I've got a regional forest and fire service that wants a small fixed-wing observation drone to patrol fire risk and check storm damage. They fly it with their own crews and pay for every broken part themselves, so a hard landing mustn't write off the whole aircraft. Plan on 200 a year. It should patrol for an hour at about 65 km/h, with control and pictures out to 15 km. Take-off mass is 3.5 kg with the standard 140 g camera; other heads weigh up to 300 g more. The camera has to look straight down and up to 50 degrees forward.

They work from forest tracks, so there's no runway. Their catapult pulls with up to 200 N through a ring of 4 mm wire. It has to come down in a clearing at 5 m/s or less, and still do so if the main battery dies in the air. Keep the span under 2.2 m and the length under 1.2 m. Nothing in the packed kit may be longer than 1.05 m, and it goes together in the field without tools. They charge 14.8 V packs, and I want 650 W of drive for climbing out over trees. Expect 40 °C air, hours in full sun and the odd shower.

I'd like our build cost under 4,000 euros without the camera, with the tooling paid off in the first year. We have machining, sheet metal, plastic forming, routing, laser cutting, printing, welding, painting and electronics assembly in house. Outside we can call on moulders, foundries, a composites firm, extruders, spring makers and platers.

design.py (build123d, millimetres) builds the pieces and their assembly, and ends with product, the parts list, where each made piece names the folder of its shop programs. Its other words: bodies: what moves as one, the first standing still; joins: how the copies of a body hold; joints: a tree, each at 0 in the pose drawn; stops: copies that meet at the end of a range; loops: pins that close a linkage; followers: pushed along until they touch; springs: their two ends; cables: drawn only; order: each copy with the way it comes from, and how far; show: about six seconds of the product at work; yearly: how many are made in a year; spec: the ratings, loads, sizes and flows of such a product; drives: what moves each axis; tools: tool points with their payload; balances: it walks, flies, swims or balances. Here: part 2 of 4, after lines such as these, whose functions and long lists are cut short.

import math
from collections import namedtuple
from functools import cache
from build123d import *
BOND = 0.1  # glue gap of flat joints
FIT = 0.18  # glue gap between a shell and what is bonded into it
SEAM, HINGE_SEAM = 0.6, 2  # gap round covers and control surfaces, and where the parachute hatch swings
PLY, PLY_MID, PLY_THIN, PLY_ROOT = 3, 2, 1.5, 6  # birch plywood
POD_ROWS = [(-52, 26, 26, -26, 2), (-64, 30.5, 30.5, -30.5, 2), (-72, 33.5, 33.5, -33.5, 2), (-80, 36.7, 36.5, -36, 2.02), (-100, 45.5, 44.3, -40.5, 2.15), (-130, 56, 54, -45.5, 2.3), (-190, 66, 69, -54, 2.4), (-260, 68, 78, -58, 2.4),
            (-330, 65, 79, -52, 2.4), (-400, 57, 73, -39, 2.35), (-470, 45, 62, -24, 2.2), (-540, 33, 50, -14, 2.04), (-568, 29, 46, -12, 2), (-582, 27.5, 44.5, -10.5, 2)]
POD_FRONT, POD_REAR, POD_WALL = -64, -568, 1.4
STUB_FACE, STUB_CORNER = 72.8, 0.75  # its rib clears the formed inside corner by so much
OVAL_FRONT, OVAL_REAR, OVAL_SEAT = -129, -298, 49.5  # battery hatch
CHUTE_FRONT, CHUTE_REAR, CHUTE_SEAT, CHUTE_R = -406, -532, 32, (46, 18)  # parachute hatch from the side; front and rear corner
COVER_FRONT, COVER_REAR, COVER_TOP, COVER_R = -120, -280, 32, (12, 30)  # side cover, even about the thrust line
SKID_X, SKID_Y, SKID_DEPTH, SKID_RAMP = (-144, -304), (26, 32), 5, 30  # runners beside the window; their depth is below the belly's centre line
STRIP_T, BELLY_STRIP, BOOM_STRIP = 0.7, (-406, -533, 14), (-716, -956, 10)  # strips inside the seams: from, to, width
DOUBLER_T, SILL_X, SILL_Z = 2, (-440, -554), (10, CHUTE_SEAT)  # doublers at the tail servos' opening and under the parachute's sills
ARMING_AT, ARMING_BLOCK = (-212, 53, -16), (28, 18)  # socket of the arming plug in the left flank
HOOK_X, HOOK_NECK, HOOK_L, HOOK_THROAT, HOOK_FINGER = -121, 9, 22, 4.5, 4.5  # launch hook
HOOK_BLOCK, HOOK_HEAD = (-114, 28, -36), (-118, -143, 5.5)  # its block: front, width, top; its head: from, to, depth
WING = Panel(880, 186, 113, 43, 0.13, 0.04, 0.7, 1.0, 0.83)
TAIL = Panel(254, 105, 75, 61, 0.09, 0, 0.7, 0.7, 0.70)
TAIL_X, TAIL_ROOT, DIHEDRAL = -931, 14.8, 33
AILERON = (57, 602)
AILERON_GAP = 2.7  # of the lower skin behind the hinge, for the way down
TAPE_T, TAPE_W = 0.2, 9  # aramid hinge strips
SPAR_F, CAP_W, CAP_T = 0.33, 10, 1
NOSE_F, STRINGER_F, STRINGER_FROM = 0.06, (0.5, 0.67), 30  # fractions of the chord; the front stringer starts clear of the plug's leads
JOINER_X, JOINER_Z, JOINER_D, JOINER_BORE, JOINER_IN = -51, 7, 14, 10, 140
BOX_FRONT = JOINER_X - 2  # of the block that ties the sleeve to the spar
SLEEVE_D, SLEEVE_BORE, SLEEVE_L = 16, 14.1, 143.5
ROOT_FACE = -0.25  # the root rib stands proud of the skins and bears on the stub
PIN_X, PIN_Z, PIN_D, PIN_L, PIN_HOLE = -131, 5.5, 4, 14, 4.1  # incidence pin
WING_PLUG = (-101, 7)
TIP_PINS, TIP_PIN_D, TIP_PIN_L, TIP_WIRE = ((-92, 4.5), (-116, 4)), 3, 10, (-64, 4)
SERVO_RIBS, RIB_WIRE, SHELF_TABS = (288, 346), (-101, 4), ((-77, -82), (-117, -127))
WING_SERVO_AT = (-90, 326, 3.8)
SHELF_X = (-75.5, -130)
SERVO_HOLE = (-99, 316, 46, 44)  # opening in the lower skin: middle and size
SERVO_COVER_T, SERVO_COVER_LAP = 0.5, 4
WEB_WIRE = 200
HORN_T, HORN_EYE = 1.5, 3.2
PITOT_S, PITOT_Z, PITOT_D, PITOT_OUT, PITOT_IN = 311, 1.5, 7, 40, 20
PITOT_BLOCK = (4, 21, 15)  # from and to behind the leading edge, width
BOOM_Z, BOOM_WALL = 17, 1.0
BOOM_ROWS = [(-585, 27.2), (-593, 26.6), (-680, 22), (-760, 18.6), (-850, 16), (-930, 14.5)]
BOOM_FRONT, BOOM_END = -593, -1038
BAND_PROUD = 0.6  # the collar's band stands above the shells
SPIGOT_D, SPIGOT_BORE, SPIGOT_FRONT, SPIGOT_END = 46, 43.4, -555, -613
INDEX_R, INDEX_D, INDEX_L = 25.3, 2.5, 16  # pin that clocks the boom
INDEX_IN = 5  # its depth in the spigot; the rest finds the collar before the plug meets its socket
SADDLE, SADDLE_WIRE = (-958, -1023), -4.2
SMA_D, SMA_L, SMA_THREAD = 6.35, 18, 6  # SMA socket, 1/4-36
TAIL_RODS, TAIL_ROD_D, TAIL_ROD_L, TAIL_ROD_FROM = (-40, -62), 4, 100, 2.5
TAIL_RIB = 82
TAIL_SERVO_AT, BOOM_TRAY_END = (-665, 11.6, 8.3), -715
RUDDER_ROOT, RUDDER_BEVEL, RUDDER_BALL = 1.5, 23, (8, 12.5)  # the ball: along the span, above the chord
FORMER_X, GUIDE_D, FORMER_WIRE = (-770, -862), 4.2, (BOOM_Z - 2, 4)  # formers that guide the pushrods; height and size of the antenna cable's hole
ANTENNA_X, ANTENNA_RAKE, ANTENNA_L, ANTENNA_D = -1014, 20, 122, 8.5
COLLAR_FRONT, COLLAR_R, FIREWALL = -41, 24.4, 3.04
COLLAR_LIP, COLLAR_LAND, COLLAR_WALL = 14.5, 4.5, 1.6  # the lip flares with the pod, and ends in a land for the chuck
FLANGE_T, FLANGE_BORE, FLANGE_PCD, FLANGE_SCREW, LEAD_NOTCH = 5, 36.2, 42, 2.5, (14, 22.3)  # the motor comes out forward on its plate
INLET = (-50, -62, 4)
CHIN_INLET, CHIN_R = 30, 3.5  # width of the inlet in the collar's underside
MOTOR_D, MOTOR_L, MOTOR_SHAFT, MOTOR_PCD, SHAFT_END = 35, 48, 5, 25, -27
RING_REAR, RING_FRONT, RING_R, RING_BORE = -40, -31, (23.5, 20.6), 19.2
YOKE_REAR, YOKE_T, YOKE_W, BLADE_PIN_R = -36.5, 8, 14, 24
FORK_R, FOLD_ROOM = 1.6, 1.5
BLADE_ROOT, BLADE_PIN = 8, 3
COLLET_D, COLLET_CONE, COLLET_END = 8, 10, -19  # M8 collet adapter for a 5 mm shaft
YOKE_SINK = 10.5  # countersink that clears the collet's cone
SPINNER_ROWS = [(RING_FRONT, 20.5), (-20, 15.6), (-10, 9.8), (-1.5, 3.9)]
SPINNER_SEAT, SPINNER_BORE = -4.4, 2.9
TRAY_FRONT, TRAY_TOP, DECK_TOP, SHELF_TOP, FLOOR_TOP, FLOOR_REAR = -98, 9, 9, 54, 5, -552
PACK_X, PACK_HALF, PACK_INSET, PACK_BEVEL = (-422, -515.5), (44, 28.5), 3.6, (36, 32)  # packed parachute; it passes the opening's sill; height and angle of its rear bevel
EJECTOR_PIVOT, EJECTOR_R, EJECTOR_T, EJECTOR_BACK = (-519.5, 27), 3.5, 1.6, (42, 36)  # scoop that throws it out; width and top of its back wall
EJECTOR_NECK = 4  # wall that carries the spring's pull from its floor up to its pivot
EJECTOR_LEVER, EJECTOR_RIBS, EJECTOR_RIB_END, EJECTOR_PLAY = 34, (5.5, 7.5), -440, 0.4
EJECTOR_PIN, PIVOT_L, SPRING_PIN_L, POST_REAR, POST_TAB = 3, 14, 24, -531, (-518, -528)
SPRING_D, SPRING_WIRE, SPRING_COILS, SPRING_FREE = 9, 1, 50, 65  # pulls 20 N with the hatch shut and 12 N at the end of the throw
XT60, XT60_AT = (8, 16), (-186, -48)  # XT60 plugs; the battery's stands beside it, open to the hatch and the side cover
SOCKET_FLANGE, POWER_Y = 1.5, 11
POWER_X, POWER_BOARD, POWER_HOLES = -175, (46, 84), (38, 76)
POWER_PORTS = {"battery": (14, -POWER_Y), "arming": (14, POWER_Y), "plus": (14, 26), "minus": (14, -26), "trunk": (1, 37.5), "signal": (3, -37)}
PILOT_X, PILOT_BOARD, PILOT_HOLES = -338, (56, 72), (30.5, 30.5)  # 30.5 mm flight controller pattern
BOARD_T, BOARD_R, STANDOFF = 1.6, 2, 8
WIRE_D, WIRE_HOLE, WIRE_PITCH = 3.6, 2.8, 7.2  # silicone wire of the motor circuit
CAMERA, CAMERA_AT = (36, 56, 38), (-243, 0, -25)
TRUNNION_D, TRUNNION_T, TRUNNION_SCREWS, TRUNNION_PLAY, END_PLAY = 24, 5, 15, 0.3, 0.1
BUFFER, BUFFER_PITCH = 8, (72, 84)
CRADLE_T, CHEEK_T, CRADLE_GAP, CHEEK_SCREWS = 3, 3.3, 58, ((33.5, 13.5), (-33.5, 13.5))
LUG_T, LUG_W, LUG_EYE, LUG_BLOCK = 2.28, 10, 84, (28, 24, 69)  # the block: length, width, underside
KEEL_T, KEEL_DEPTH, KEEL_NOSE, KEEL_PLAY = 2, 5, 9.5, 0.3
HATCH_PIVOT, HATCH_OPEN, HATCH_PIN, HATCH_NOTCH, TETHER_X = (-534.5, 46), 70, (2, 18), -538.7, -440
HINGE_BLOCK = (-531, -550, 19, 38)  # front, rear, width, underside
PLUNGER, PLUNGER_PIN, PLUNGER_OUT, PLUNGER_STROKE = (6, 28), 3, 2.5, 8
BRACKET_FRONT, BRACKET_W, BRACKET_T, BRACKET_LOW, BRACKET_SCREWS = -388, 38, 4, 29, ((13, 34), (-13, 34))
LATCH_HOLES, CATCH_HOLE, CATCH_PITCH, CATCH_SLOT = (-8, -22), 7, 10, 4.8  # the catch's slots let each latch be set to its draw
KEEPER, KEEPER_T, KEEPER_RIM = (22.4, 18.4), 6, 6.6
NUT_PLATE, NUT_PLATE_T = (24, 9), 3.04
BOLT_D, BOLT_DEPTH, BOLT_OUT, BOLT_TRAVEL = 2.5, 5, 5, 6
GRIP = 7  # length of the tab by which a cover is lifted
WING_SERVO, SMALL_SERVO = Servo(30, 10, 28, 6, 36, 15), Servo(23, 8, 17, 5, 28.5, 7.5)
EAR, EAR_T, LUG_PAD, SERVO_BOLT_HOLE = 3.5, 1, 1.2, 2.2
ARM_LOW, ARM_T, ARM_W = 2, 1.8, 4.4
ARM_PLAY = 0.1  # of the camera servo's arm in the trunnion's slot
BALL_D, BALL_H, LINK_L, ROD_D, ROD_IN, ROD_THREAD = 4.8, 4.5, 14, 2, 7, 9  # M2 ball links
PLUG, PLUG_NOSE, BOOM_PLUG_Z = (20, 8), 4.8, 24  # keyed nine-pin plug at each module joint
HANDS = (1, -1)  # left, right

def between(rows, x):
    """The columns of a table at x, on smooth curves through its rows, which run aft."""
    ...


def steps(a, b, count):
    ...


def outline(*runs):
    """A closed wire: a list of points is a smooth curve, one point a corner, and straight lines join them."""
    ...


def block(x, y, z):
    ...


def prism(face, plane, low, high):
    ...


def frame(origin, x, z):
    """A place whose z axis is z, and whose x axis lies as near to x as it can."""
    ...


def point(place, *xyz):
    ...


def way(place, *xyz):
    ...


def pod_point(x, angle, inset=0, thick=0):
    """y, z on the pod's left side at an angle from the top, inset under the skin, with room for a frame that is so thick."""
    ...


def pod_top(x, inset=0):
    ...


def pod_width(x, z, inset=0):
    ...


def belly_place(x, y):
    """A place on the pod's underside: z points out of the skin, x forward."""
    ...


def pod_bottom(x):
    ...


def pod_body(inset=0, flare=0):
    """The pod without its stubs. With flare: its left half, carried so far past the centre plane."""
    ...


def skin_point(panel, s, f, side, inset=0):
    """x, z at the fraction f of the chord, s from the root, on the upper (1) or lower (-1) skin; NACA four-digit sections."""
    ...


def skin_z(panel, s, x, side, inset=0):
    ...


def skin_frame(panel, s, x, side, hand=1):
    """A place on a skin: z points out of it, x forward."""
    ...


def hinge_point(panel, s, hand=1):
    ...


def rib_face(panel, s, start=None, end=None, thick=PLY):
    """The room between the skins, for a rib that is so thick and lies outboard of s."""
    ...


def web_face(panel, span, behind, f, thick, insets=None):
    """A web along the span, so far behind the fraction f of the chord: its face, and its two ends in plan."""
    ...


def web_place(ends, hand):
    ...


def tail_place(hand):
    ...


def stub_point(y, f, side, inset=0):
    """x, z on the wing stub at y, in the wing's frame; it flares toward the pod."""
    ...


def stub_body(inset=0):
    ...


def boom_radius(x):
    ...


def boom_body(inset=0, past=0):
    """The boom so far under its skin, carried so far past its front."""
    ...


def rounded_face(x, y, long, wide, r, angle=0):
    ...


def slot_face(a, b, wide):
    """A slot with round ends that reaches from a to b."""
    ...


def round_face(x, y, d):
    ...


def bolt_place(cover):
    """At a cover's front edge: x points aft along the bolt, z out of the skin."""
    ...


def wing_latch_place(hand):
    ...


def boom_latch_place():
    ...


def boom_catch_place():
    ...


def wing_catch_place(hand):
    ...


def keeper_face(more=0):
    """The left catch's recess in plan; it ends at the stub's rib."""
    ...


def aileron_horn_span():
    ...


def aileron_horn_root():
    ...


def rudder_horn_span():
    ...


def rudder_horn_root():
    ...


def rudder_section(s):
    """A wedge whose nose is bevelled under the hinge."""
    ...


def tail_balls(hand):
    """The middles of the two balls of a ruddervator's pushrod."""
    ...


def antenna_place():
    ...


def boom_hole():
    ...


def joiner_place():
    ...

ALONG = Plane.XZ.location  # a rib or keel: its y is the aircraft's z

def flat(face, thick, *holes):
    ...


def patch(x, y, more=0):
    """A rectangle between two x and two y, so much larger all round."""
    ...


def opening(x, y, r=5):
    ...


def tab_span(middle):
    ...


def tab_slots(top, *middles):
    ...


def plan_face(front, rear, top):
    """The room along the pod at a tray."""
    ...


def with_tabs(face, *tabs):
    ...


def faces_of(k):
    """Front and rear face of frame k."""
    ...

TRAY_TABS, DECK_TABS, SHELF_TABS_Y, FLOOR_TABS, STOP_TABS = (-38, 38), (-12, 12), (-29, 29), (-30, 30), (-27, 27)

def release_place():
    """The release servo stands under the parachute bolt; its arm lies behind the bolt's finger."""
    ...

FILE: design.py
def servo_screws(servo):
    return [servo.near - servo.long / 2 + k * servo.pitch / 2 for k in (1, -1)]


def servo_cuts(place):
    """A small servo's window and screw holes, in plan."""
    servo = SMALL_SERVO
    a, b = point(place, servo.near, servo.wide / 2, 0), point(place, servo.near - servo.long, -servo.wide / 2, 0)
    return [patch((a.X, b.X), (a.Y, b.Y), 0.15), *(round_face(*tuple(point(place, x, 0, 0))[:2], SERVO_BOLT_HOLE) for x in servo_screws(servo))]


def make_top_shelf():
    front, rear, lug = faces_of(1), faces_of(2), joiner_place().position.X
    face = with_tabs(patch((front[1] - BOND, rear[0] + BOND), (-36, 36)), *(patch((front[0], rear[1]), tab_span(y)) for y in SHELF_TABS_Y))
    bracket = opening((BRACKET_FRONT + 18, rear[1] - 9), (-BRACKET_W / 2 - 0.5, BRACKET_W / 2 + 0.5), 3)
    return flat(face, PLY, bracket, patch((front[0], lug - 9), (-LUG_T / 2, LUG_T / 2), BOND), opening((-312, -328), (8, 26), 4), opening((-312, -328), (-8, -26), 4))


def make_bay_floor():
    front = faces_of(2)
    face = with_tabs(plan_face(front[1] - BOND, FLOOR_REAR, FLOOR_TOP), *(patch((front[0], front[1] - 1), tab_span(y)) for y in FLOOR_TABS))
    lever = opening((EJECTOR_PIVOT[0] - EJECTOR_R - 1.5, EJECTOR_RIB_END + 12), (-EJECTOR_RIBS[1] - 1, EJECTOR_RIBS[1] + 1), 1)
    posts = [patch(POST_TAB, (hand * POST_Y - PLY / 2, hand * POST_Y + PLY / 2), BOND) for hand in HANDS]
    return flat(face, PLY, lever, *posts, *(patch(faces_of(3), tab_span(y), BOND) for y in (-16, 16)))


POST_Y = EJECTOR_BACK[0] / 2 + EJECTOR_PLAY + PLY / 2
SPRING_Z = EJECTOR_PIVOT[1] - EJECTOR_LEVER
SPRING_PIN_X = (EJECTOR_PIVOT[0], faces_of(2)[0] + EJECTOR_PIN / 2)
SPRING_X = (SPRING_PIN_X[1] - (EJECTOR_PIN + SPRING_WIRE) / 2, SPRING_PIN_X[0] + (EJECTOR_PIN + SPRING_WIRE) / 2)
EJECTOR_THROW = round(math.degrees(math.acos((EJECTOR_PIVOT[1] - FLOOR_TOP + PLY + EJECTOR_PIN / 2) / EJECTOR_LEVER)), 1)  # the spring's pin meets the floor


def make_ejector_post():
    (x, z), r = EJECTOR_PIVOT, EJECTOR_R + 0.3
    shoulder = Vector(x, z) + Vector(r, 0).rotate(Axis.Z, 160)
    leg = Face(outline((x + r, FLOOR_TOP), (x + r, z), shoulder, (POST_REAR, FLOOR_TOP)))
    return flat(with_tabs(leg, round_face(x, z, 2 * r), patch(POST_TAB, (FLOOR_TOP - PLY, FLOOR_TOP + 1))), PLY, round_face(x, z, EJECTOR_PIN + BOND))


def root_holes():
    return [round_face(JOINER_X, JOINER_Z, SLEEVE_D + 0.15), rounded_face(*WING_PLUG, PLUG[0] + FIT, PLUG[1] + FIT, 1)]


def make_stub_rib():
    upper, lower = ([stub_point(STUB_FACE - POD_WALL - FIT, t * t, side, POD_WALL + STUB_CORNER) for t in steps(0.18, 0.9, 16)] for side in (1, -1))
    return flat(Face(outline(upper, lower[::-1])), PLY, *root_holes(), round_face(PIN_X, PIN_Z, PIN_HOLE))


def make_root_rib():
    return flat(rib_face(WING, ROOT_FACE, end=0.88, thick=PLY_ROOT), PLY_ROOT, *root_holes(), round_face(PIN_X, PIN_Z, PIN_HOLE))


def make_tip_rib():
    return flat(rib_face(WING, WING.span - PLY + BOND, end=0.84), PLY, round_face(*TIP_WIRE, 4), *(round_face(*p, TIP_PIN_D + BOND) for p in TIP_PINS))


SPAR_SPAN = (ROOT_FACE + PLY_ROOT + BOND, WING.span - PLY)
CAP_INSET = {1: WING.wall + FIT + BOND, -1: WING.wall + FIT}  # the upper skin arches over its cap


def spar_x(s):
    return skin_point(WING, s, SPAR_F, 1)[0]


@cache
def spar_web():
    return web_face(WING, SPAR_SPAN, 0, SPAR_F, PLY_MID, {side: inset + CAP_T + 0.05 for side, inset in CAP_INSET.items()})


def make_spar_web():
    return flat(spar_web()[0], PLY_MID, slot_face((WEB_WIRE - SPAR_SPAN[0] - 16, 6), (WEB_WIRE - SPAR_SPAN[0] + 16, 6), 7))


def cap_place(side, hand):
    a, b = (Vector(spar_x(s), hand * s, skin_z(WING, s, spar_x(s), side, CAP_INSET[side] + CAP_T / 2)) for s in SPAR_SPAN)
    return frame((a + b) / 2, b - a, way(skin_frame(WING, WING.span / 2, spar_x(WING.span / 2), side, hand), 0, 0, 1))


def make_spar_cap():
    with BuildPart() as cap:
        Box(round(SPAR_SPAN[1] - SPAR_SPAN[0] - 1), CAP_W, CAP_T)
    return cap.part


def cap_notches(s):
    x, deep = spar_x(s + PLY / 2), CAP_INSET[1] + CAP_T + 0.45
    return [patch((x - CAP_W / 2 - 0.3, x + CAP_W / 2 + 0.3), (skin_z(WING, s, x, side, deep), side * 30)) for side in (1, -1)]


def behind_nose(panel, s):
    """What a rib gives up to the nose web."""
    return patch((10, skin_point(panel, s, NOSE_F, 1)[0] - PLY_THIN / 2 - BOND), (-30, 30))


def make_sleeve_rib():
    s = JOINER_IN - PLY_ROOT
    return flat(rib_face(WING, s, end=0.5, thick=PLY_ROOT), PLY_ROOT, behind_nose(WING, s + PLY_ROOT), patch((spar_x(s) + PLY_MID / 2 + BOND, -200), (-30, 30)), *cap_notches(s), root_holes()[0])


def make_sleeve_plug():
    return flat(round_face(0, 0, JOINER_D), PLY)


@cache
def closing_web():
    return web_face(WING, (SPAR_SPAN[0] + BOND, SPAR_SPAN[1] - BOND), -SEAM - PLY_THIN / 2, WING.hinge, PLY_THIN)


@cache
def aileron_web():
    return web_face(WING, (AILERON[0] + 0.3, AILERON[1] - 0.3), AILERON_GAP + FIT + PLY_THIN / 2, WING.hinge, PLY_THIN)


@cache
def tail_web():
    return web_face(TAIL, (FIT, TAIL.span - FIT), -SEAM - PLY_THIN / 2, TAIL.hinge, PLY_THIN)


def make_closing_web():
    return flat(closing_web()[0], PLY_THIN)


def make_aileron_web():
    return flat(aileron_web()[0], PLY_THIN)


def make_tail_web():
    return flat(tail_web()[0], PLY_THIN)


# Webs along the span, from skin to skin: the nose webs back the leading seam, and the stringers keep the flat panels under 32 wide, so that the skins stay smooth in the sun
WING_WEBS = {
    "Inner nose web": (NOSE_F, SPAR_SPAN[0], PITOT_S - PITOT_BLOCK[2] / 2), "Outer nose web": (NOSE_F, PITOT_S + PITOT_BLOCK[2] / 2, SPAR_SPAN[1]),
    "Inner front stringer": (STRINGER_F[0], STRINGER_FROM, SERVO_RIBS[0]), "Outer front stringer": (STRINGER_F[0], SERVO_RIBS[1] + PLY, SPAR_SPAN[1]),
    "Inner rear stringer": (STRINGER_F[1], SPAR_SPAN[0], SERVO_RIBS[0]), "Outer rear stringer": (STRINGER_F[1], SERVO_RIBS[1] + PLY, SPAR_SPAN[1])}


@cache
def wing_web(name):
    f, inner, outer = WING_WEBS[name]
    return web_face(WING, (inner + FIT, outer - FIT), 0, f, PLY_THIN, {1: WING.wall + FIT, -1: WING.wall + (FIT if f == NOSE_F else 0.04)})  # the stringers stand on the lower skin


@cache
def tail_nose_web():
    return web_face(TAIL, (PLY_MID + 0.4, TAIL.span - 0.4), 0, NOSE_F, PLY_THIN)


def make_inner_nose_web():
    return flat(wing_web("Inner nose web")[0], PLY_THIN)


def make_outer_nose_web():
    return flat(wing_web("Outer nose web")[0], PLY_THIN)


def make_inner_front_stringer():
    return flat(wing_web("Inner front stringer")[0], PLY_THIN)


def make_outer_front_stringer():
    return flat(wing_web("Outer front stringer")[0], PLY_THIN)


def make_inner_rear_stringer():
    return flat(wing_web("Inner rear stringer")[0], PLY_THIN)


def make_outer_rear_stringer():
    return flat(wing_web("Outer rear stringer")[0], PLY_THIN)


def make_tail_nose_web():
    return flat(tail_nose_web()[0], PLY_THIN)


def ahead_of_web(panel, s):
    """All that lies behind the front face of the web that closes a panel at its hinge."""
    return patch((hinge_point(panel, s).X + SEAM + PLY_THIN + BOND, -300), (-30, 30))


WING_SHELF_Z = WING_SERVO_AT[2] + LUG_PAD / 2  # underside


def servo_rib(s, *holes):
    slots = [patch(x, (WING_SHELF_Z, WING_SHELF_Z + PLY), BOND) for x in SHELF_TABS]
    return flat(rib_face(WING, s, 0.2, 0.9), PLY, patch((spar_x(s + PLY) - PLY_MID / 2 - BOND, 0), (-30, 30)), ahead_of_web(WING, s), *cap_notches(s), *slots, *holes)


def make_inner_servo_rib():
    return servo_rib(SERVO_RIBS[0], round_face(*RIB_WIRE, 6))


def make_outer_servo_rib():
    return servo_rib(SERVO_RIBS[1])


def make_servo_shelf():
    """Drawn for the left wing, and turned over for the right."""
    (x, s, _), servo = WING_SERVO_AT, WING_SERVO
    face = with_tabs(patch(SHELF_X, (SERVO_RIBS[0] + PLY + BOND, SERVO_RIBS[1] - BOND)), *(patch(tab, (SERVO_RIBS[0], SERVO_RIBS[1] + PLY)) for tab in SHELF_TABS))
    window = patch((x + servo.near, x + servo.near - servo.long), (SERVO_RIBS[0], s + 8), 0.3)
    return flat(face, PLY, window, *(round_face(x + k, s - servo.high / 2, SERVO_BOLT_HOLE) for k in servo_screws(servo)))


def servo_cover_place(hand):
    return skin_frame(WING, SERVO_HOLE[1], SERVO_HOLE[0], -1, hand) * Pos(0, 0, SERVO_COVER_T / 2 + BOND) * Rot(90 + 90 * hand, 0, 0)


def make_servo_cover():
    x, s, long, wide = SERVO_HOLE
    arm = WING_SERVO_AT[0] - x, WING_SERVO_AT[1] + ARM_LOW + ARM_T / 2 - s
    return flat(rounded_face(0, 0, long + 2 * SERVO_COVER_LAP, wide + 2 * SERVO_COVER_LAP, 5), SERVO_COVER_T, rounded_face(*arm, 18, 4, 1.5))


def aileron_balls(hand):
    """The middles of the two balls of an aileron's pushrod, in the wing's frame."""
    x, s, z = WING_SERVO_AT
    s += ARM_LOW + ARM_T + BALL_H
    return Vector(x, hand * s, z - WING_SERVO.arm), Vector(hinge_point(WING, s).X - 2, hand * s, z - WING_SERVO.arm)


def horn_face(tongue, shoulder, eye):
    """A tongue that is bonded in, and a blade that runs from its shoulder to the eye."""
    eye, side = Vector(eye), 1 if eye[1] > 0 else -1
    def touch(p, turn):
        reach = Vector(p) - eye
        return eye + reach.normalized().rotate(Axis.Z, turn * math.degrees(math.acos(HORN_EYE / reach.length))) * HORN_EYE
    a, b = touch(shoulder[0], side), touch(shoulder[1], -side)
    corners = [a, *map(Vector, (shoulder[0], *tongue, shoulder[1])), b]
    return Face(Wire([*(Edge.make_line(p, q) for p, q in zip(corners, corners[1:])), Edge.make_three_point_arc(b, eye + Vector(0, side * HORN_EYE), a)]))


def make_aileron_horn():
    (front, rear), s, eye = aileron_horn_root(), aileron_horn_span()[1], aileron_balls(1)[1]
    under, inside = (lambda x: (x, skin_z(WING, s, x, -1) - BOND)), (lambda x: (x, skin_z(WING, s, x, 1, WING.wall + FIT)))
    face = horn_face([under(front), inside(front), inside(rear), under(rear)], [under(front + 2), under(rear - 2)], (eye.X, eye.Z))
    return flat(face, HORN_T, round_face(eye.X, eye.Z, ROD_D + 0.2))


def make_rudder_horn():
    (front, rear), s = rudder_horn_root(), rudder_horn_span()[0]
    (x0, _, z0), (x1, _, z1), *_ = rudder_section(s)
    on = lambda x, side=1: (x, side * (z0 + (z1 - z0) * (x - x0) / (x1 - x0)) + FIT)
    eye = hinge_point(TAIL, RUDDER_BALL[0]).X - 1, RUDDER_BALL[1]
    return flat(horn_face([on(front), on(front, -1), on(rear, -1), on(rear)], [on(front + 0.8), on(rear - 2)], eye), HORN_T, round_face(*eye, ROD_D + 0.2))


def tape_place(panel, span, hand):
    a, b = (hinge_point(panel, s, hand) for s in span)
    middle = sum(span) / 2
    return frame((a + b) / 2, b - a, way(skin_frame(panel, middle, hinge_point(panel, middle).X, 1, hand), 0, 0, 1))


RUDDER_TAPE = (rudder_horn_span()[1] + 3, TAIL.span - 1)


def make_aileron_hinge():
    return flat(patch((-(AILERON[1] - AILERON[0]) / 2, (AILERON[1] - AILERON[0]) / 2), (-TAPE_W / 2, TAPE_W / 2)), TAPE_T)


def make_rudder_hinge():
    return flat(patch((-(RUDDER_TAPE[1] - RUDDER_TAPE[0]) / 2, (RUDDER_TAPE[1] - RUDDER_TAPE[0]) / 2), (-TAPE_W / 2, TAPE_W / 2)), TAPE_T)


def tail_rib(s, *cuts):
    return flat(rib_face(TAIL, s, 0.04, 0.8, PLY_MID), PLY_MID, ahead_of_web(TAIL, s), *cuts, *(round_face(x, 0, TAIL_ROD_D + BOND) for x in TAIL_RODS))


def make_tail_root_rib():
    return tail_rib(0)


def make_tail_middle_rib():
    return tail_rib(TAIL_RIB, behind_nose(TAIL, TAIL_RIB + PLY_MID))


def make_tail_cap():
    upper, lower = ([skin_point(TAIL, TAIL.span, (TAIL.hinge - 0.008) * t ** 2.4, side) for t in steps(0, 1, 14)] for side in (1, -1))
    return flat(Face(outline(upper[::-1] + lower[1:])), PLY_THIN)


BULKHEAD_X = SPIGOT_END - 1 - PLY / 2


def tail_servo_place(hand):
    return frame((TAIL_SERVO_AT[0], hand * TAIL_SERVO_AT[1], TAIL_SERVO_AT[2]), (-1, 0, 0), (0, 0, -1))


BOOM_TRAY_TOP = TAIL_SERVO_AT[2] + EAR + EAR_T + PLY


def make_boom_tray():
    wide = lambda x: math.sqrt((boom_radius(x) - BOOM_WALL - FIT) ** 2 - (BOOM_Z - BOOM_TRAY_TOP + PLY) ** 2)
    side = [(x, wide(x)) for x in steps(BULKHEAD_X - PLY / 2 - BOND, BOOM_TRAY_END, 4)]
    face = with_tabs(Face(outline(side, [(x, -y) for x, y in side[::-1]])), patch((BULKHEAD_X + PLY / 2, BULKHEAD_X - PLY), tab_span(0)))
    return flat(face, PLY, *(cut for hand in HANDS for cut in servo_cuts(tail_servo_place(hand))))


def make_boom_doubler():
    """Lines the boom under the tray, and carries the tail's loads round the servos' opening."""
    with BuildPart() as doubler:
        add(boom_body(BOOM_WALL + FIT) & block((BULKHEAD_X - PLY, BOOM_TRAY_END), (-30, 30), (-30, BOOM_TRAY_TOP - PLY - BOND)))
        add(boom_body(BOOM_WALL + FIT + DOUBLER_T), mode=Mode.SUBTRACT)
        add(prism(boom_hole(), Plane.XY, -30, BOOM_Z), mode=Mode.SUBTRACT)
    return doubler.part


def boom_plug_hole():
    return rounded_face(0, BOOM_PLUG_Z, PLUG[0] + FIT, PLUG[1] + FIT, 1)


def make_boom_bulkhead():
    return flat(round_face(0, BOOM_Z, 2 * (boom_radius(BULKHEAD_X - PLY / 2) - BOOM_WALL - FIT)), PLY, boom_plug_hole(), *tab_slots(BOOM_TRAY_TOP, 0))


def make_spigot_bulkhead():
    return flat(round_face(0, BOOM_Z, SPIGOT_BORE - FIT), PLY, boom_plug_hole(), round_face(0, BOOM_Z - 9, 12))


def boom_former(x):
    """Holds the shells round, and guides both pushrods."""
    r, (a, b) = boom_radius(x - PLY_MID / 2) - BOOM_WALL - FIT, tail_balls(1)
    rod, (z, wire) = a + (b - a) * ((x - a.X) / (b.X - a.X)), FORMER_WIRE
    seat = round_face(0, BOOM_Z, 2 * (r - STRIP_T - FIT))
    strips = patch((-BOOM_STRIP[2] / 2, BOOM_STRIP[2] / 2), (BOOM_Z - 30, BOOM_Z + 30), FIT) - seat
    return flat(round_face(0, BOOM_Z, 2 * r), PLY_MID, *strips.faces(), round_face(0, z, wire), *(round_face(hand * rod.Y, rod.Z, GUIDE_D) for hand in HANDS))


def make_front_former():
    return boom_former(FORMER_X[0])


def make_rear_former():
    return boom_former(FORMER_X[1])


def make_launch_hook():
    """Open aft, so that the catapult's ring drops off; its head lies in a block on the front frame."""
    (front, rear, deep), top, neck, tip = HOOK_HEAD, HOOK_BLOCK[2], HOOK_X - HOOK_NECK, HOOK_X - HOOK_L
    throat, end = (pod_bottom(x) - HOOK_THROAT for x in (neck, tip))
    with BuildPart() as hook:
        with BuildSketch() as side:
            Polygon((front, top), (rear, top), (rear, top - deep), (neck, top - deep), (neck, throat), (tip, end), (tip, end - HOOK_FINGER), (neck + 2, throat - HOOK_FINGER),
                    (HOOK_X, pod_bottom(HOOK_X) - 1), (HOOK_X, top - deep), (front, top - deep), align=None)
            fillet(side.vertices().filter_by(lambda v: v.Y < throat + 0.1), 1.8)
        extrude(amount=LUG_T / 2, both=True)
    return hook.part


def make_bridle_lug():
    """Leads the parachute's pull straight into the wing joiner's sleeve."""
    x, _, z = joiner_place().position
    with BuildPart() as lug:
        with BuildSketch() as plan:
            with Locations((x, z)):
                Circle(SLEEVE_D / 2 + 3.5)
            with Locations((x, (z + LUG_EYE) / 2)):
                SlotCenterToCenter(LUG_EYE - z, LUG_W, rotation=90)
            fillet(plan.vertices().filter_by(lambda v: z + 5 < v.Y < z + 15), 3)
        extrude(amount=LUG_T / 2, both=True)
        with Locations((x, z)):
            Hole(SLEEVE_D / 2 + 0.08)
        with Locations((x, LUG_EYE)):
            Hole(2.25)
    return lug.part


def keel_face(cover, rear):
    """A keel along a cover's inside, as x and the distance outward: a grip and a notch for the bolt in front."""
    height = (lambda x, inset: pod_width(x, 0, inset)) if cover == "side" else pod_top
    def near(along, out):
        p = point(bolt_place(cover), along, 0, out)
        return p.X, -p.Y if cover == "side" else p.Z
    on = lambda x, deep=0: (x, height(x, POD_WALL + FIT + deep))
    grip, notch = near(GRIP, -POD_WALL)[0], BOLT_D / 2 + 0.2
    top, bottom = [on(x) for x in steps(grip, rear, 10)[:-1]] + [on(rear, 0.3)], [on(x, KEEL_DEPTH) for x in steps(rear, grip - 14, 10)]
    nose = [near(11, -KEEL_NOSE), near(1.2, -KEEL_NOSE), near(1.2, -BOLT_DEPTH - notch), near(BOLT_OUT + 0.6, -BOLT_DEPTH - notch), near(BOLT_OUT + 0.6, -BOLT_DEPTH + notch), near(1.2, -BOLT_DEPTH + notch), near(1.2, 2.2), near(GRIP - 1.5, 2.2), near(GRIP, 0.5)]
    return Face(outline(top, bottom, *nose))


def make_battery_keel():
    return flat(keel_face("battery", OVAL_REAR - 5), KEEL_T)


def make_side_keel():
    return flat(keel_face("side", COVER_REAR - 5), KEEL_T)


TETHER_AT = (TETHER_X, pod_top(TETHER_X, POD_WALL + FIT + KEEL_DEPTH / 2))


def make_parachute_keel():
    """Ends in a fork that lies on a pin: it holds the hatch down, and lets it fly off once the air has turned it up."""
    x, z = HATCH_PIVOT
    with BuildPart() as keel:
        with BuildSketch():
            add(keel_face("parachute", CHUTE_REAR + HINGE_SEAM))
            with Locations(HATCH_PIVOT):
                Circle(3.3)
                Polygon((0, -3.3), (14, -2.5), (30, 4), (30, 6), (5, 3), (0, 3.3), align=None)
            add(slot_face((x + HATCH_PIN[0] / 2 + 0.15, z), (x - 8, z), HATCH_PIN[0] + 0.3), mode=Mode.SUBTRACT)
        extrude(amount=KEEL_T / 2, both=True)
        with Locations(TETHER_AT):
            Hole(1)
    return keel.part


def nut_plate_place(hand):
    return wing_latch_place(hand) * Pos(sum(LATCH_HOLES) / 2, 0, -WING.wall - FIT - BOND / 2 - NUT_PLATE_T / 2)


def make_nut_plate():
    return flat(rounded_face(0, 0, *NUT_PLATE, 2), NUT_PLATE_T, *(round_face(x - sum(LATCH_HOLES) / 2, 0, 3) for x in LATCH_HOLES))


def board(size, holes, wires=()):
    with BuildPart() as pcb:
        with BuildSketch():
            RectangleRounded(*size, BOARD_R)
            with GridLocations(*holes, 2, 2):
                Circle(1.6, mode=Mode.SUBTRACT)
            for wire in wires:
                add(round_face(*wire, WIRE_HOLE), mode=Mode.SUBTRACT)
        extrude(amount=BOARD_T)
    return pcb.part


def make_power_board():
    pairs = [(x, y + k * WIRE_PITCH / 2) for x, y in (POWER_PORTS["battery"], POWER_PORTS["arming"]) for k in (1, -1)]
    return board(POWER_BOARD, POWER_HOLES, [*pairs, POWER_PORTS["plus"], POWER_PORTS["minus"]])


def make_autopilot():
    return board(PILOT_BOARD, PILOT_HOLES)


# Turned and milled pieces; profiles are x and radius

def seat_radius(x, z):
    """The largest circle about the height z that lies inside the pod's wall, with its glue gap."""
    return round(min(math.hypot(p[0], p[1] - z) for p in (pod_point(x, a, POD_WALL + FIT) for a in steps(0, math.pi, 12))), 1)


MOTOR_FACE = COLLAR_FRONT - FIREWALL


def collar_profile():
    """Outside from the front, then inside from the rear. The lip lies along the shells, which close behind its shoulder and hold it captive."""
    lip, r, flange = POD_FRONT - COLLAR_LIP, between(POD_ROWS, POD_FRONT)[0], MOTOR_FACE - FLANGE_T
    shoulder, land = POD_FRONT + FIT, lip + COLLAR_LAND
    neck, seat = (seat_radius(x, 0) - BOND for x in (shoulder, land))
    outside = [(MOTOR_FACE, COLLAR_R), (MOTOR_FACE - 0.5, COLLAR_R + 0.5), (shoulder, r), (shoulder, neck), (land, seat), (lip + 0.4, seat), (lip, seat - 0.4)]
    return outside, [(lip, seat - COLLAR_WALL), (land, seat - COLLAR_WALL), (POD_FRONT + 2, 26.8), (flange - 0.4, 23.9), (flange, 23.5), (flange, FLANGE_BORE / 2), (MOTOR_FACE, FLANGE_BORE / 2)]


def chin_inlet():
    return opening(INLET[:2], (-CHIN_INLET / 2, CHIN_INLET / 2), CHIN_R)


def motor_screws(circle=MOTOR_PCD):
    return [(circle / 2 * math.cos(a), circle / 2 * math.sin(a)) for a in (math.radians(45 + 90 * k) for k in range(4))]


def turned(profile, z=0):
    with BuildPart() as piece:
        with BuildSketch(Plane.XY.offset(z)):
            add(Face(outline(*profile)))
        revolve(axis=Axis((0, 0, z), (1, 0, 0)))
    return piece.part


def lead_notch():
    """Passes the motor's leads."""
    return opening((-LEAD_NOTCH[0] / 2, LEAD_NOTCH[0] / 2), (-LEAD_NOTCH[1], -10), 2)


PLATE_BORE, PLATE_HOLES = 12, ((MOTOR_PCD, 3.4, 6.8), (FLANGE_PCD, 2.8, 4.8))  # circle, hole, countersink


def make_motor_plate():
    """Its front is z = 0."""
    with BuildPart() as plate:
        with BuildSketch():
            Circle(COLLAR_R)
            Circle(PLATE_BORE / 2, mode=Mode.SUBTRACT)
        extrude(amount=-FIREWALL)
        for circle, hole, sink in PLATE_HOLES:
            with Locations(*motor_screws(circle)):
                CounterSinkHole(hole / 2, sink / 2, FIREWALL + 1, 90)
    return plate.part


def make_nose_collar():
    outside, inside = collar_profile()
    with BuildPart() as collar:
        add(turned(outside + inside))
        with Locations(Plane.YZ.offset(MOTOR_FACE)):
            with Locations(*motor_screws(FLANGE_PCD)):
                Hole(FLANGE_SCREW / 2, FLANGE_T + 1)
        with BuildSketch(Plane.YZ.offset(MOTOR_FACE)):
            add(lead_notch())
        extrude(amount=-FLANGE_T - 1, mode=Mode.SUBTRACT)
        with BuildSketch(Plane.XY.offset(20)):  # cooling inlet
            add(slot_face((INLET[0], 0), (INLET[1], 0), INLET[2]))
        extrude(amount=15, mode=Mode.SUBTRACT)
        with BuildSketch(Plane.XY.offset(-17)):
            add(chin_inlet())
        extrude(amount=-15, mode=Mode.SUBTRACT)
    return collar.part


JOINT_X = POD_REAR - FIT  # where collar and spigot bear on each other


def spigot_profile():
    r, seat = SPIGOT_D / 2 - 0.04, seat_radius(POD_REAR, BOOM_Z)
    outside = [(SPIGOT_END, r - 0.6), (SPIGOT_END + 1, r), (JOINT_X, r), (JOINT_X, seat), (SPIGOT_FRONT, seat_radius(SPIGOT_FRONT, BOOM_Z))]
    return outside, [(SPIGOT_FRONT, seat - 0.5), (JOINT_X + INDEX_IN, seat - 0.5), (JOINT_X + INDEX_IN, SPIGOT_BORE / 2), (SPIGOT_END, SPIGOT_BORE / 2)]


def make_boom_spigot():
    outside, inside = spigot_profile()
    with BuildPart() as spigot:
        add(turned(outside + inside, BOOM_Z))
        with Locations(Plane.YZ.offset(JOINT_X + INDEX_IN)):
            with Locations((0, BOOM_Z - INDEX_R)):
                Hole(INDEX_D / 2 + 0.05, INDEX_IN)
    return spigot.part


def boom_collar_profile():
    seat = lambda x: round(boom_radius(x) - BOOM_WALL - FIT, 1)
    outside = [(SPIGOT_END, seat(SPIGOT_END) - 0.3), (SPIGOT_END + 0.4, seat(SPIGOT_END)), (BOOM_FRONT + BOND, seat(BOOM_FRONT)), (BOOM_FRONT + BOND, boom_radius(BOOM_FRONT) + BAND_PROUD), (JOINT_X, between(POD_ROWS, POD_REAR)[0] + BAND_PROUD)]
    return outside, [(JOINT_X, SPIGOT_D / 2 + 0.6), (JOINT_X - 0.6, SPIGOT_D / 2), (SPIGOT_END, SPIGOT_D / 2)]

def make_boom_collar():
    outside, inside = boom_collar_profile()
    with BuildPart() as collar:
        add(turned(outside + inside, BOOM_Z))
        with Locations(boom_latch_place()):
            Box(80, 20, 5, align=(Align.CENTER, Align.CENTER, Align.MIN), mode=Mode.SUBTRACT)  # flat for the latch
            with Locations(*((x, 0) for x in LATCH_HOLES)):
                Hole(1.5, 10)
        with Locations(Plane.YZ.offset(JOINT_X)):
            with Locations((0, BOOM_Z - INDEX_R)):
                Hole(INDEX_D / 2 + 0.05, INDEX_L - INDEX_IN + 1)
    return collar.part


def backplate_profile():
    return [(RING_FRONT, RING_R[1]), (RING_REAR + 1, RING_R[0]), (RING_REAR, RING_R[0])], [(RING_REAR, COLLET_CONE / 2), (YOKE_REAR, COLLET_D / 2 + 0.15), (YOKE_REAR, RING_BORE), (RING_FRONT, RING_BORE)]


def make_backplate():
    outside, inside = backplate_profile()
    with BuildPart() as plate:
        add(turned(outside + inside))
        add(block((YOKE_REAR, 0), (-30, 30), (-YOKE_W / 2 - 0.05, YOKE_W / 2 + 0.05)), mode=Mode.SUBTRACT)  # keys the yoke
        with BuildSketch(Plane.YZ.offset(RING_REAR)):  # lets the blades fold
            for hand in HANDS:
                add(fork_face(hand, FOLD_ROOM))
        extrude(amount=YOKE_T, mode=Mode.SUBTRACT)
    return plate.part


PIN_STATION = YOKE_REAR + YOKE_T / 2
FORK_FLOOR = BLADE_PIN_R - YOKE_T / 2 - 0.05


def yoke_face():
    return slot_face((PIN_STATION, -BLADE_PIN_R - YOKE_T / 2), (PIN_STATION, BLADE_PIN_R + YOKE_T / 2), YOKE_T)


def fork_face(hand, more=0):
    """A blade's slot, seen from the front."""
    return rounded_face(hand * (FORK_FLOOR + 8), 0, 16, BLADE_ROOT + 0.05 + more, FORK_R)


def make_yoke():
    with BuildPart() as yoke:
        with BuildSketch():
            add(yoke_face())
        extrude(amount=YOKE_W / 2, both=True)
        with Locations(*((PIN_STATION, hand * BLADE_PIN_R) for hand in HANDS)):
            Hole(BLADE_PIN / 2 + 0.05)
        with Locations(frame((YOKE_REAR, 0, 0), (0, 1, 0), (-1, 0, 0))):
            CounterSinkHole(COLLET_D / 2 + 0.05, YOKE_SINK / 2, YOKE_T + 1, 90)
        with BuildSketch(Plane.YZ.offset(YOKE_REAR)):
            for hand in HANDS:
                add(fork_face(hand))
        extrude(amount=YOKE_T, mode=Mode.SUBTRACT)
    return yoke.part


SKIRT, SPINNER_NOTCH = RING_FRONT - 2, YOKE_REAR + YOKE_T + 0.3


def spinner_profile():
    """The cone from its tip, and the hollow from its base."""
    cone = [(x, between(SPINNER_ROWS[::-1], x)[0]) for x in steps(SPINNER_ROWS[-1][0], RING_FRONT, 8)]
    return cone, [(SKIRT, 17.4), (RING_FRONT + 1.5, 17.4), (-20, 13.4), (COLLET_END, 12.8), (COLLET_END, 1.6)]


def make_spinner():
    cone, hollow = spinner_profile()
    with BuildPart() as spinner:
        add(turned([cone, (RING_FRONT, RING_BORE - 0.1), (SKIRT, RING_BORE - 0.1), *hollow, (SPINNER_SEAT, 1.6), (SPINNER_SEAT, SPINNER_BORE), (cone[0][0], SPINNER_BORE)]))
        add(block((SKIRT - 1, SPINNER_NOTCH), (-30, 30), (-YOKE_W / 2 - 0.3, YOKE_W / 2 + 0.3)), mode=Mode.SUBTRACT)
    return spinner.part


def trunnion_slot():
    """Keys the servo's arm, which is free to find its place along it."""
    return slot_face((0, -ARM_W / 2), (0, SMALL_SERVO.arm + ARM_W / 2 + 0.4), ARM_W + ARM_PLAY)


TRUNNION_LEAD, TRUNNION_HUB, TRUNNION_HOLES = 0.4, (6.8, 2.8), (2.2, 4.4, 2)  # chamfer; recess for the arm's hub and screw; screw hole and its counterbore


def make_trunnion():
    """Screwed to the camera's left side, it runs in the cradle, so that the servo only turns the camera. It stands on z = 0."""
    hole, bore, deep = TRUNNION_HOLES
    with BuildPart() as trunnion:
        Cylinder(TRUNNION_D / 2, TRUNNION_T, align=LOW)
        chamfer(trunnion.edges().group_by(Axis.Z)[-1], TRUNNION_LEAD)
        with BuildSketch(Plane.XY.offset(TRUNNION_T)):
            add(trunnion_slot())
        extrude(amount=-ARM_T - END_PLAY, mode=Mode.SUBTRACT)
        with Locations((0, 0, TRUNNION_T)):
            Hole(TRUNNION_HUB[0] / 2, TRUNNION_HUB[1])
            with GridLocations(TRUNNION_SCREWS, 0, 2, 1):
                CounterBoreHole(hole / 2, bore / 2, deep)
    return trunnion.part


def make_ejector_spring():
    return tube(SPRING_D, SPRING_D - 2 * SPRING_WIRE, SPRING_X[0] - SPRING_X[1])


def pushrod(balls):
    with BuildPart() as rod:
        with BuildSketch(Plane.YZ):
            Circle(ROD_D / 2)
        extrude(amount=rod_length(balls))
    return rod.part


def rod_length(balls):
    return round((balls[1] - balls[0]).length - 2 * (LINK_L - ROD_IN))


def make_aileron_rod():
    return pushrod(aileron_balls(1))


def make_tail_rod():
    return pushrod(tail_balls(1))


# Printed fittings

def make_saddle():
    """Plugs the boom's end, and holds the tail's rods and the antenna's socket."""
    with BuildPart() as saddle:
        with BuildSketch(Plane.YZ.offset(SADDLE[1])):
            with Locations((0, BOOM_Z)):
                Circle(BOOM_ROWS[-1][1] - BOOM_WALL - FIT)
        extrude(amount=SADDLE[0] - SADDLE[1])
        chamfer(saddle.edges().filter_by(GeomType.CIRCLE), 0.4)
        for place in tail_rod_places():
            with BuildSketch(Plane(place).offset(-FIT)):
                Circle(TAIL_ROD_D / 2 + 0.15)
            extrude(amount=20, mode=Mode.SUBTRACT)
        with Locations(antenna_place() * Pos(0, 0, 5)):
            CounterBoreHole(SMA_D / 2 + 0.15, ANTENNA_D / 2 + 0.4, 5 + FIT, SMA_L + 5 + FIT)
        with BuildSketch(Plane.YZ.offset(SADDLE[0])):
            with Locations((0, BOOM_Z + SADDLE_WIRE)):
                Circle(2.2)
        extrude(amount=point(antenna_place(), 0, 0, -SMA_L).X - SADDLE[0], mode=Mode.SUBTRACT)
    return saddle.part


def tail_rod_places():
    return [tail_place(hand) * frame((x, hand * (TAIL_ROD_FROM - TAIL_ROOT), 0), (1, 0, 0), (0, hand, 0)) for hand in HANDS for x in TAIL_RODS]


def catch_holes(place, z=0):
    return [place * Pos(CATCH_HOLE, k * CATCH_PITCH / 2, z) for k in (1, -1)]


def insert_places():
    return catch_holes(boom_catch_place(), -2.6)


def keeper(hand):
    """Closes the stub's recess, flush with the skin, and carries the wing's catch plate in a pocket."""
    place = wing_catch_place(1)
    floor, side = place.position.Z - KEEPER_T, KEEPER[0] / 2
    room = prism(keeper_face(), Plane.XY, floor, 90)
    with BuildPart() as recess:
        add((room & pod_body()).fuse(room & stub_body()))
        add(place * block((-10, CATCH_HOLE + 4.5), (1.6 - side, side - 1.6), (0, 30)), mode=Mode.SUBTRACT)
        add(place * block((-10, 20), (-20, 20), (KEEPER_RIM, 30)), mode=Mode.SUBTRACT)
        with Locations(*catch_holes(place)):
            Hole(2, KEEPER_T + 2)
        if hand < 0:
            mirror(about=Plane.XZ, mode=Mode.REPLACE)
    return recess.part


def make_left_keeper():
    return keeper(1)


def make_right_keeper():
    return keeper(-1)


KEEL_SLOT = (-KEEL_T / 2 - KEEL_PLAY, KEEL_T / 2 + KEEL_PLAY)


def make_lug_block():
    """Spreads the parachute's pull aft over the pod's back."""
    (long, wide, low), front, lug = LUG_BLOCK, faces_of(1)[1] - BOND, joiner_place().position.X
    with BuildPart() as pad:
        add(pod_body(POD_WALL + FIT + 0.15) & block((front, front - long), (-wide / 2, wide / 2), (low, 90)))
        for hand in HANDS:  # lands that set the bond line
            add(pod_body(POD_WALL + FIT) & block((front - 0.5, front - 7.5), (hand * 4.7, hand * 7.2), (low + 1, 90)))
        with BuildSketch(Plane.XY.offset(low)):
            add(patch((lug - LUG_W / 2, lug + LUG_W / 2), (-LUG_T / 2, LUG_T / 2), 0.15))
        extrude(amount=20, mode=Mode.SUBTRACT)
    return pad.part


def make_hook_block():
    front, wide, top = HOOK_BLOCK
    with BuildPart() as pad:
        add(pod_body(POD_WALL + FIT) & block((front, faces_of(0)[0] + BOND), (-wide / 2, wide / 2), (top, -60)))
        add(prism(patch(HOOK_HEAD[:2], (-LUG_T / 2, LUG_T / 2), 0.15), Plane.XY, -60, top), mode=Mode.SUBTRACT)
    return pad.part


def make_arming_block():
    """Holds the arming socket just under the skin; the socket's flange bears on its flat face."""
    (x, y, z), (long, high) = ARMING_AT, ARMING_BLOCK
    with BuildPart() as pad:
        add(pod_body(POD_WALL + FIT) & block((x - long / 2, x + long / 2), (y + SOCKET_FLANGE, 80), (z - high / 2, z + high / 2)))
        add(prism(rounded_face(x, z, XT60[1] + 0.3, XT60[0] + 0.3, 1), Plane.XZ, -80, 0), mode=Mode.SUBTRACT)
    return pad.part


def skid(hand):
    """Bridges the front and main frames, and keeps the window off the ground."""
    front, rear = SKID_X
    def sole(x):
        rise = max(1 - min(front - x, x - rear) / SKID_RAMP, 0) ** 2
        return x, pod_bottom(x) - SKID_DEPTH + rise * (SKID_DEPTH + 2)
    with BuildPart() as runner:
        with BuildSketch(Plane.XZ.offset(-SKID_Y[0])):
            land = [(x, belly_place(x, SKID_Y[1] - 1).position.Z) for x in steps(rear, front, 10)]  # blunts the outer edge
            add(Face(outline([sole(x) for x in steps(front, rear, 20)], land)))
        extrude(amount=SKID_Y[1] - SKID_Y[0], dir=(0, 1, 0))
        add(pod_body(-BOND), mode=Mode.SUBTRACT)
        if hand < 0:
            mirror(about=Plane.XZ, mode=Mode.REPLACE)
    return runner.part


def make_left_skid():
    return skid(1)


def make_right_skid():
    return skid(-1)


def make_ejector():
    """Floor and rear wall of the parachute's bed. Its spring swings it up as soon as the hatch is free, and throws the pack up and aft into the stream."""
    (x, z), (wide, top), (front, rear) = EJECTOR_PIVOT, EJECTOR_BACK, PACK_X
    back, flare = x - EJECTOR_R, PACK_HALF[1] - wide / 2
    edge = [(back, wide / 2), (rear + 0.5, wide / 2), (rear + 0.5 + flare, PACK_HALF[1]), (front - 6, PACK_HALF[0] - 2), (front, PACK_HALF[0] - 8)]
    with BuildPart() as scoop:
        with BuildSketch(Plane.XY.offset(FLOOR_TOP)):
            add(Face(outline(*[(a, -b) for a, b in edge], *edge[::-1])))
        extrude(amount=EJECTOR_T)
        with BuildSketch(Plane.XZ):
            add(patch((back, back + EJECTOR_T), (FLOOR_TOP, top)))
            add(opening((back, x + EJECTOR_R), (FLOOR_TOP, z + EJECTOR_R + 1.5), 1))
            add(opening((back + EJECTOR_NECK, x + EJECTOR_R + 2), (FLOOR_TOP + EJECTOR_T + 2, z - EJECTOR_R - 1), 1), mode=Mode.SUBTRACT)
        extrude(amount=wide / 2, both=True)
        with BuildSketch(Plane.XZ):  # the heel swings clear of the floor
            add(Face(outline((x, FLOOR_TOP), (back, FLOOR_TOP), (back, FLOOR_TOP + 0.7))))
        extrude(amount=wide / 2, both=True, mode=Mode.SUBTRACT)
        for hand in HANDS:
            with BuildSketch(Plane.XZ.offset(hand * sum(EJECTOR_RIBS) / 2)):
                add(Face(outline((back, FLOOR_TOP + 1), (back, SPRING_Z - EJECTOR_R), (x + EJECTOR_R, SPRING_Z - EJECTOR_R), (x + 24, FLOOR_TOP - 6), (EJECTOR_RIB_END, FLOOR_TOP - 1), (EJECTOR_RIB_END, FLOOR_TOP + 1))))
            extrude(amount=(EJECTOR_RIBS[1] - EJECTOR_RIBS[0]) / 2, both=True)
        with Locations(ALONG * Pos(x, z)):
            Hole(EJECTOR_PIN / 2 + 0.15)
        with Locations(ALONG * Pos(x, SPRING_Z)):
            Hole(EJECTOR_PIN / 2 + 0.1)
    return scoop.part


def joiner_box(hand):
    """Beds the sleeve's whole length against the spar's web and between its caps. It is drawn in the web's frame."""
    def corner(x, s, side):
        cap = Plane(cap_place(side, 1)).offset(-CAP_T / 2 - 0.15)
        return x, s, cap.origin.Z - (cap.z_dir.X * (x - cap.origin.X) + cap.z_dir.Y * (s - cap.origin.Y)) / cap.z_dir.Z
    def section(s):
        web = spar_x(s) + PLY_MID / 2 + BOND
        return outline(corner(web, s, 1), corner(BOX_FRONT, s, 1), corner(BOX_FRONT, s, -1), corner(web, s, -1))
    own = web_place(spar_web()[1], 1).inverse()
    with BuildPart() as box:
        add(own * Solid.make_loft([section(s) for s in (SPAR_SPAN[0] + BOND, JOINER_IN - PLY_ROOT - FIT)], ruled=True))
        add(own * prism(round_face(JOINER_X, JOINER_Z, SLEEVE_D + 0.3), Plane.XZ, -JOINER_IN, 0), mode=Mode.SUBTRACT)
        if hand < 0:
            mirror(about=Plane.XY, mode=Mode.REPLACE)
    return box.part


def make_left_joiner_box():
    return joiner_box(1)


def make_right_joiner_box():
    return joiner_box(-1)


def plunger_place():
    """The middle of the plunger's round tip, under the parachute keel's nose."""
    return Pos(point(bolt_place("parachute"), 8.5, 0, -KEEL_NOSE - PLUNGER_PIN / 2))


def make_release_bracket():
    """Carries the release servo and the plunger; its fork keeps the keel on the bolt. It draws out aft, into the parachute's bay."""
    face, (x, _, tip), wide = faces_of(2)[1], plunger_place().position, (-BRACKET_W / 2, BRACKET_W / 2)
    top = tip - PLUNGER_OUT
    with BuildPart() as bracket:
        with BuildSketch(Plane.XY.offset(SHELF_TOP)):
            add(patch((BRACKET_FRONT, face), wide))
            for hole in servo_cuts(release_place()):
                add(hole, mode=Mode.SUBTRACT)
        extrude(amount=-PLY)
        with BuildSketch(Plane.YZ.offset(face)):
            add(patch(wide, (BRACKET_LOW, SHELF_TOP)))
            with Locations(*BRACKET_SCREWS):
                Circle(1.7, mode=Mode.SUBTRACT)
        extrude(amount=-BRACKET_T)
        add(block((face, x - 5.5), (-5.5, 5.5), (BRACKET_LOW, top)))
        with BuildSketch(Plane.YZ.offset(face)):
            slot = KEEL_SLOT[1]
            Polygon((5.5, top), (4, top + 7), (slot + 0.8, top + 7), (slot, top + 6), (slot, top), align=None)
            mirror(about=Plane.YZ)
        extrude(amount=-5.5)
        with Locations((x, 0, top)):
            Hole(PLUNGER[0] / 2 + 0.1, 40)
    return bracket.part


def make_hinge_block():
    """Carries the parachute hatch's pin, and the inserts for the boom's catch plate."""
    front, rear, wide, low = HINGE_BLOCK
    with BuildPart() as hinge:
        add(pod_body(POD_WALL + FIT) & block((front, rear), (-wide / 2, wide / 2), (low, 60)))
        add(block((front + 1, HATCH_NOTCH), KEEL_SLOT, (0, 60)), mode=Mode.SUBTRACT)
        with Locations(*(place * Pos(0, 0, 2) for place in insert_places())):
            Hole(2, 7)
        with Locations(ALONG * Pos(*HATCH_PIVOT)):
            Hole(1.1)
    return hinge.part


def pitot_place():
    return frame((skin_point(WING, PITOT_S, 0, 1)[0], -PITOT_S, PITOT_Z), (0, 0, 1), (1, 0, 0))


def make_pitot_socket():
    """Fills the right wing's nose round the probe."""
    start, end, wide = PITOT_BLOCK
    nose = pitot_place().position.X
    with BuildPart() as socket:
        with BuildSketch(Plane.XZ.offset(PITOT_S)):
            add(rib_face(WING._replace(wall=WING.wall + BOND / 2), PITOT_S - PLY / 2, end=0.3))
            add(patch((nose - start - 4, nose - end), (-20, 20)), mode=Mode.INTERSECT)
        extrude(amount=wide / 2, both=True)
        with Locations(pitot_place()):
            Hole(PITOT_D / 2 + 0.12, 30)
    return socket.part


def tilt_servo_place():
    """About the camera's middle: the servo's arm lies in the trunnion's slot."""
    return frame((0, CAMERA[1] / 2 + TRUNNION_T + ARM_LOW, 0), (1, 0, 0), (0, -1, 0))


BUSH_Y = -CAMERA[1] / 2 - 6 + 0.85  # under the flange, on a shoulder of 6


CRADLE_TOP = TRAY_TOP - PLY - BUFFER - CAMERA_AT[2]


def make_cheek():
    """Carries the bush; its boss takes the camera's end thrust. With it unscrewed, the camera draws out of the cradle and leaves by the side opening."""
    wide, top = BUFFER_PITCH[0] / 2 + 5, CRADLE_TOP - CRADLE_T - 0.3
    face = with_tabs(Face(outline((wide, top), (-wide, top), (-wide, 9), (-14, 9), (-7, 0), (7, 0), (14, 9), (wide, 9))), round_face(0, 0, 14))
    with BuildPart() as cheek:
        add(flat(face, CHEEK_T, *(round_face(*p, 3.4) for p in CHEEK_SCREWS)))
        Cylinder(5, -CAMERA[1] / 2 - END_PLAY - BUSH_Y - CHEEK_T / 2, align=HIGH)
        Hole(2.75)
    return cheek.part


def make_cradle():
    """A U on four buffers, with a bearing for the trunnion, a wall for the tilt servo and two lugs for the cheek."""
    top, servo = CRADLE_TOP, SMALL_SERVO
    seat, middle = tilt_servo_place().position.Y + EAR, servo.near - servo.long / 2
    with BuildPart() as cradle:
        with BuildSketch(Plane.XY.offset(top)):
            RectangleRounded(BUFFER_PITCH[0] + 10, BUFFER_PITCH[1] + 10, 5)
            add(opening((-CRADLE_GAP / 2, CRADLE_GAP / 2), (CAMERA[1] / 2 + 1, -60), 3), mode=Mode.SUBTRACT)
            with GridLocations(*BUFFER_PITCH, 2, 2):
                Circle(1.7, mode=Mode.SUBTRACT)
        extrude(amount=-CRADLE_T)
        with BuildSketch(Plane.XZ.offset(-seat)):
            add(Face(outline((middle + 22, top), (middle - 22, top), (middle - 18.5, -4.5), (middle + 18.5, -4.5))))
            add(patch((servo.near, servo.near - servo.long), (-10, servo.wide / 2), 0.3), mode=Mode.SUBTRACT)
            with Locations(*((x, 0) for x in servo_screws(servo))):
                Circle(SERVO_BOLT_HOLE / 2 + 0.1, mode=Mode.SUBTRACT)
        extrude(amount=CHEEK_T)
        with BuildSketch(Plane.XZ.offset(-CAMERA[1] / 2 - 1)):
            ring = TRUNNION_D / 2 + 3.5
            add(patch((-ring, ring), (0, top)))
            Circle(ring)
            Circle((TRUNNION_D + TRUNNION_PLAY) / 2, mode=Mode.SUBTRACT)
        extrude(amount=-CHEEK_T)
        with BuildSketch(Plane.XZ.offset(-BUSH_Y - CHEEK_T)):
            for k in (1, -1):
                add(patch((k * CRADLE_GAP / 2, k * (BUFFER_PITCH[0] / 2 + 5)), (9, top)))
            with Locations(*CHEEK_SCREWS):
                Circle(2, mode=Mode.SUBTRACT)
        extrude(amount=-7)
    return cradle.part


# Bought parts

LOW, HIGH = (Align.CENTER, Align.CENTER, Align.MIN), (Align.CENTER, Align.CENTER, Align.MAX)


def screw(d, length, head, high, recess="cross"):
    with BuildPart() as bolt:
        Cylinder(head / 2, high, align=LOW)
        fillet(bolt.edges().group_by(Axis.Z)[-1], high * (0.5 if recess == "cross" else 0.1))
        Cylinder(d / 2, length, align=HIGH)
        with BuildSketch(Plane.XY.offset(high)):
            if recess == "cross":
                Rectangle(d, d / 4)
                Rectangle(d / 4, d)
            else:
                RegularPolygon(d * 0.42, 6, major_radius=False)
        extrude(amount=-high / 2, mode=Mode.SUBTRACT)
    return bolt.part


def countersunk(d, length, head):
    with BuildPart() as bolt:
        Cone(d / 2, head / 2, (head - d) / 2, align=HIGH)
        Cylinder(d / 2, length, align=HIGH)
        with BuildSketch():
            RegularPolygon(d / 3, 6, major_radius=False)
        extrude(amount=-0.4 * d, mode=Mode.SUBTRACT)
    return bolt.part


def nut(d, across, high, collar=0):
    with BuildPart() as body:
        with BuildSketch():
            RegularPolygon(across / 2, 6, major_radius=False)
        extrude(amount=high)
        if collar:
            Cylinder(across / 2 - 0.15, high + collar, align=LOW)
        Hole(d / 2)
    return body.part


def tube(d, bore, length, lead=0):
    with BuildPart() as body:
        Cylinder(d / 2, length, align=LOW)
        if lead:
            chamfer(body.edges().filter_by(GeomType.CIRCLE), lead)
        if bore:
            Hole(bore / 2)
    return body.part


def make_insert():
    with BuildPart() as insert:
        Cylinder(2, 4, align=HIGH)
        Hole(1.5)
    return insert.part


def unit(size, r=1.5):
    """A cased module that stands on z = 0."""
    with BuildPart() as case:
        Box(*size, align=LOW)
        fillet(case.edges(), r)
    return case.part


def make_motor_stator():
    """Its face is z = 0; the bell lies behind it."""
    with BuildPart() as stator:
        Cylinder(MOTOR_D / 2, 7, align=HIGH)
        chamfer(stator.edges().group_by(Axis.Z)[-1], 1)
        Cylinder(MOTOR_D / 2 - 3.5, MOTOR_L - 6, align=HIGH)
        with Locations((0, 0, -26)):
            with PolarLocations(MOTOR_D / 2 - 5, 12):
                Box(8, 1.2, 36, mode=Mode.SUBTRACT)
        with Locations(*motor_screws()):
            Hole(1.5, 6)
        Hole(MOTOR_SHAFT / 2 + 0.03)
    return stator.part


def make_motor_bell():
    with BuildPart() as bell:
        with Locations((0, 0, -MOTOR_L)):
            Cylinder(MOTOR_D / 2, MOTOR_L - 7.5, align=LOW)
        chamfer(bell.edges().group_by(Axis.Z)[0], 2)
        with Locations((0, 0, -MOTOR_L + 5.9)):
            Cylinder(MOTOR_D / 2 - 3.1, MOTOR_L, align=LOW, mode=Mode.SUBTRACT)
            with PolarLocations(10, 5):
                Hole(3)
        with Locations((0, 0, -MOTOR_L)):
            Cylinder(MOTOR_SHAFT / 2, MOTOR_L + SHAFT_END - MOTOR_FACE, align=LOW)
    return bell.part
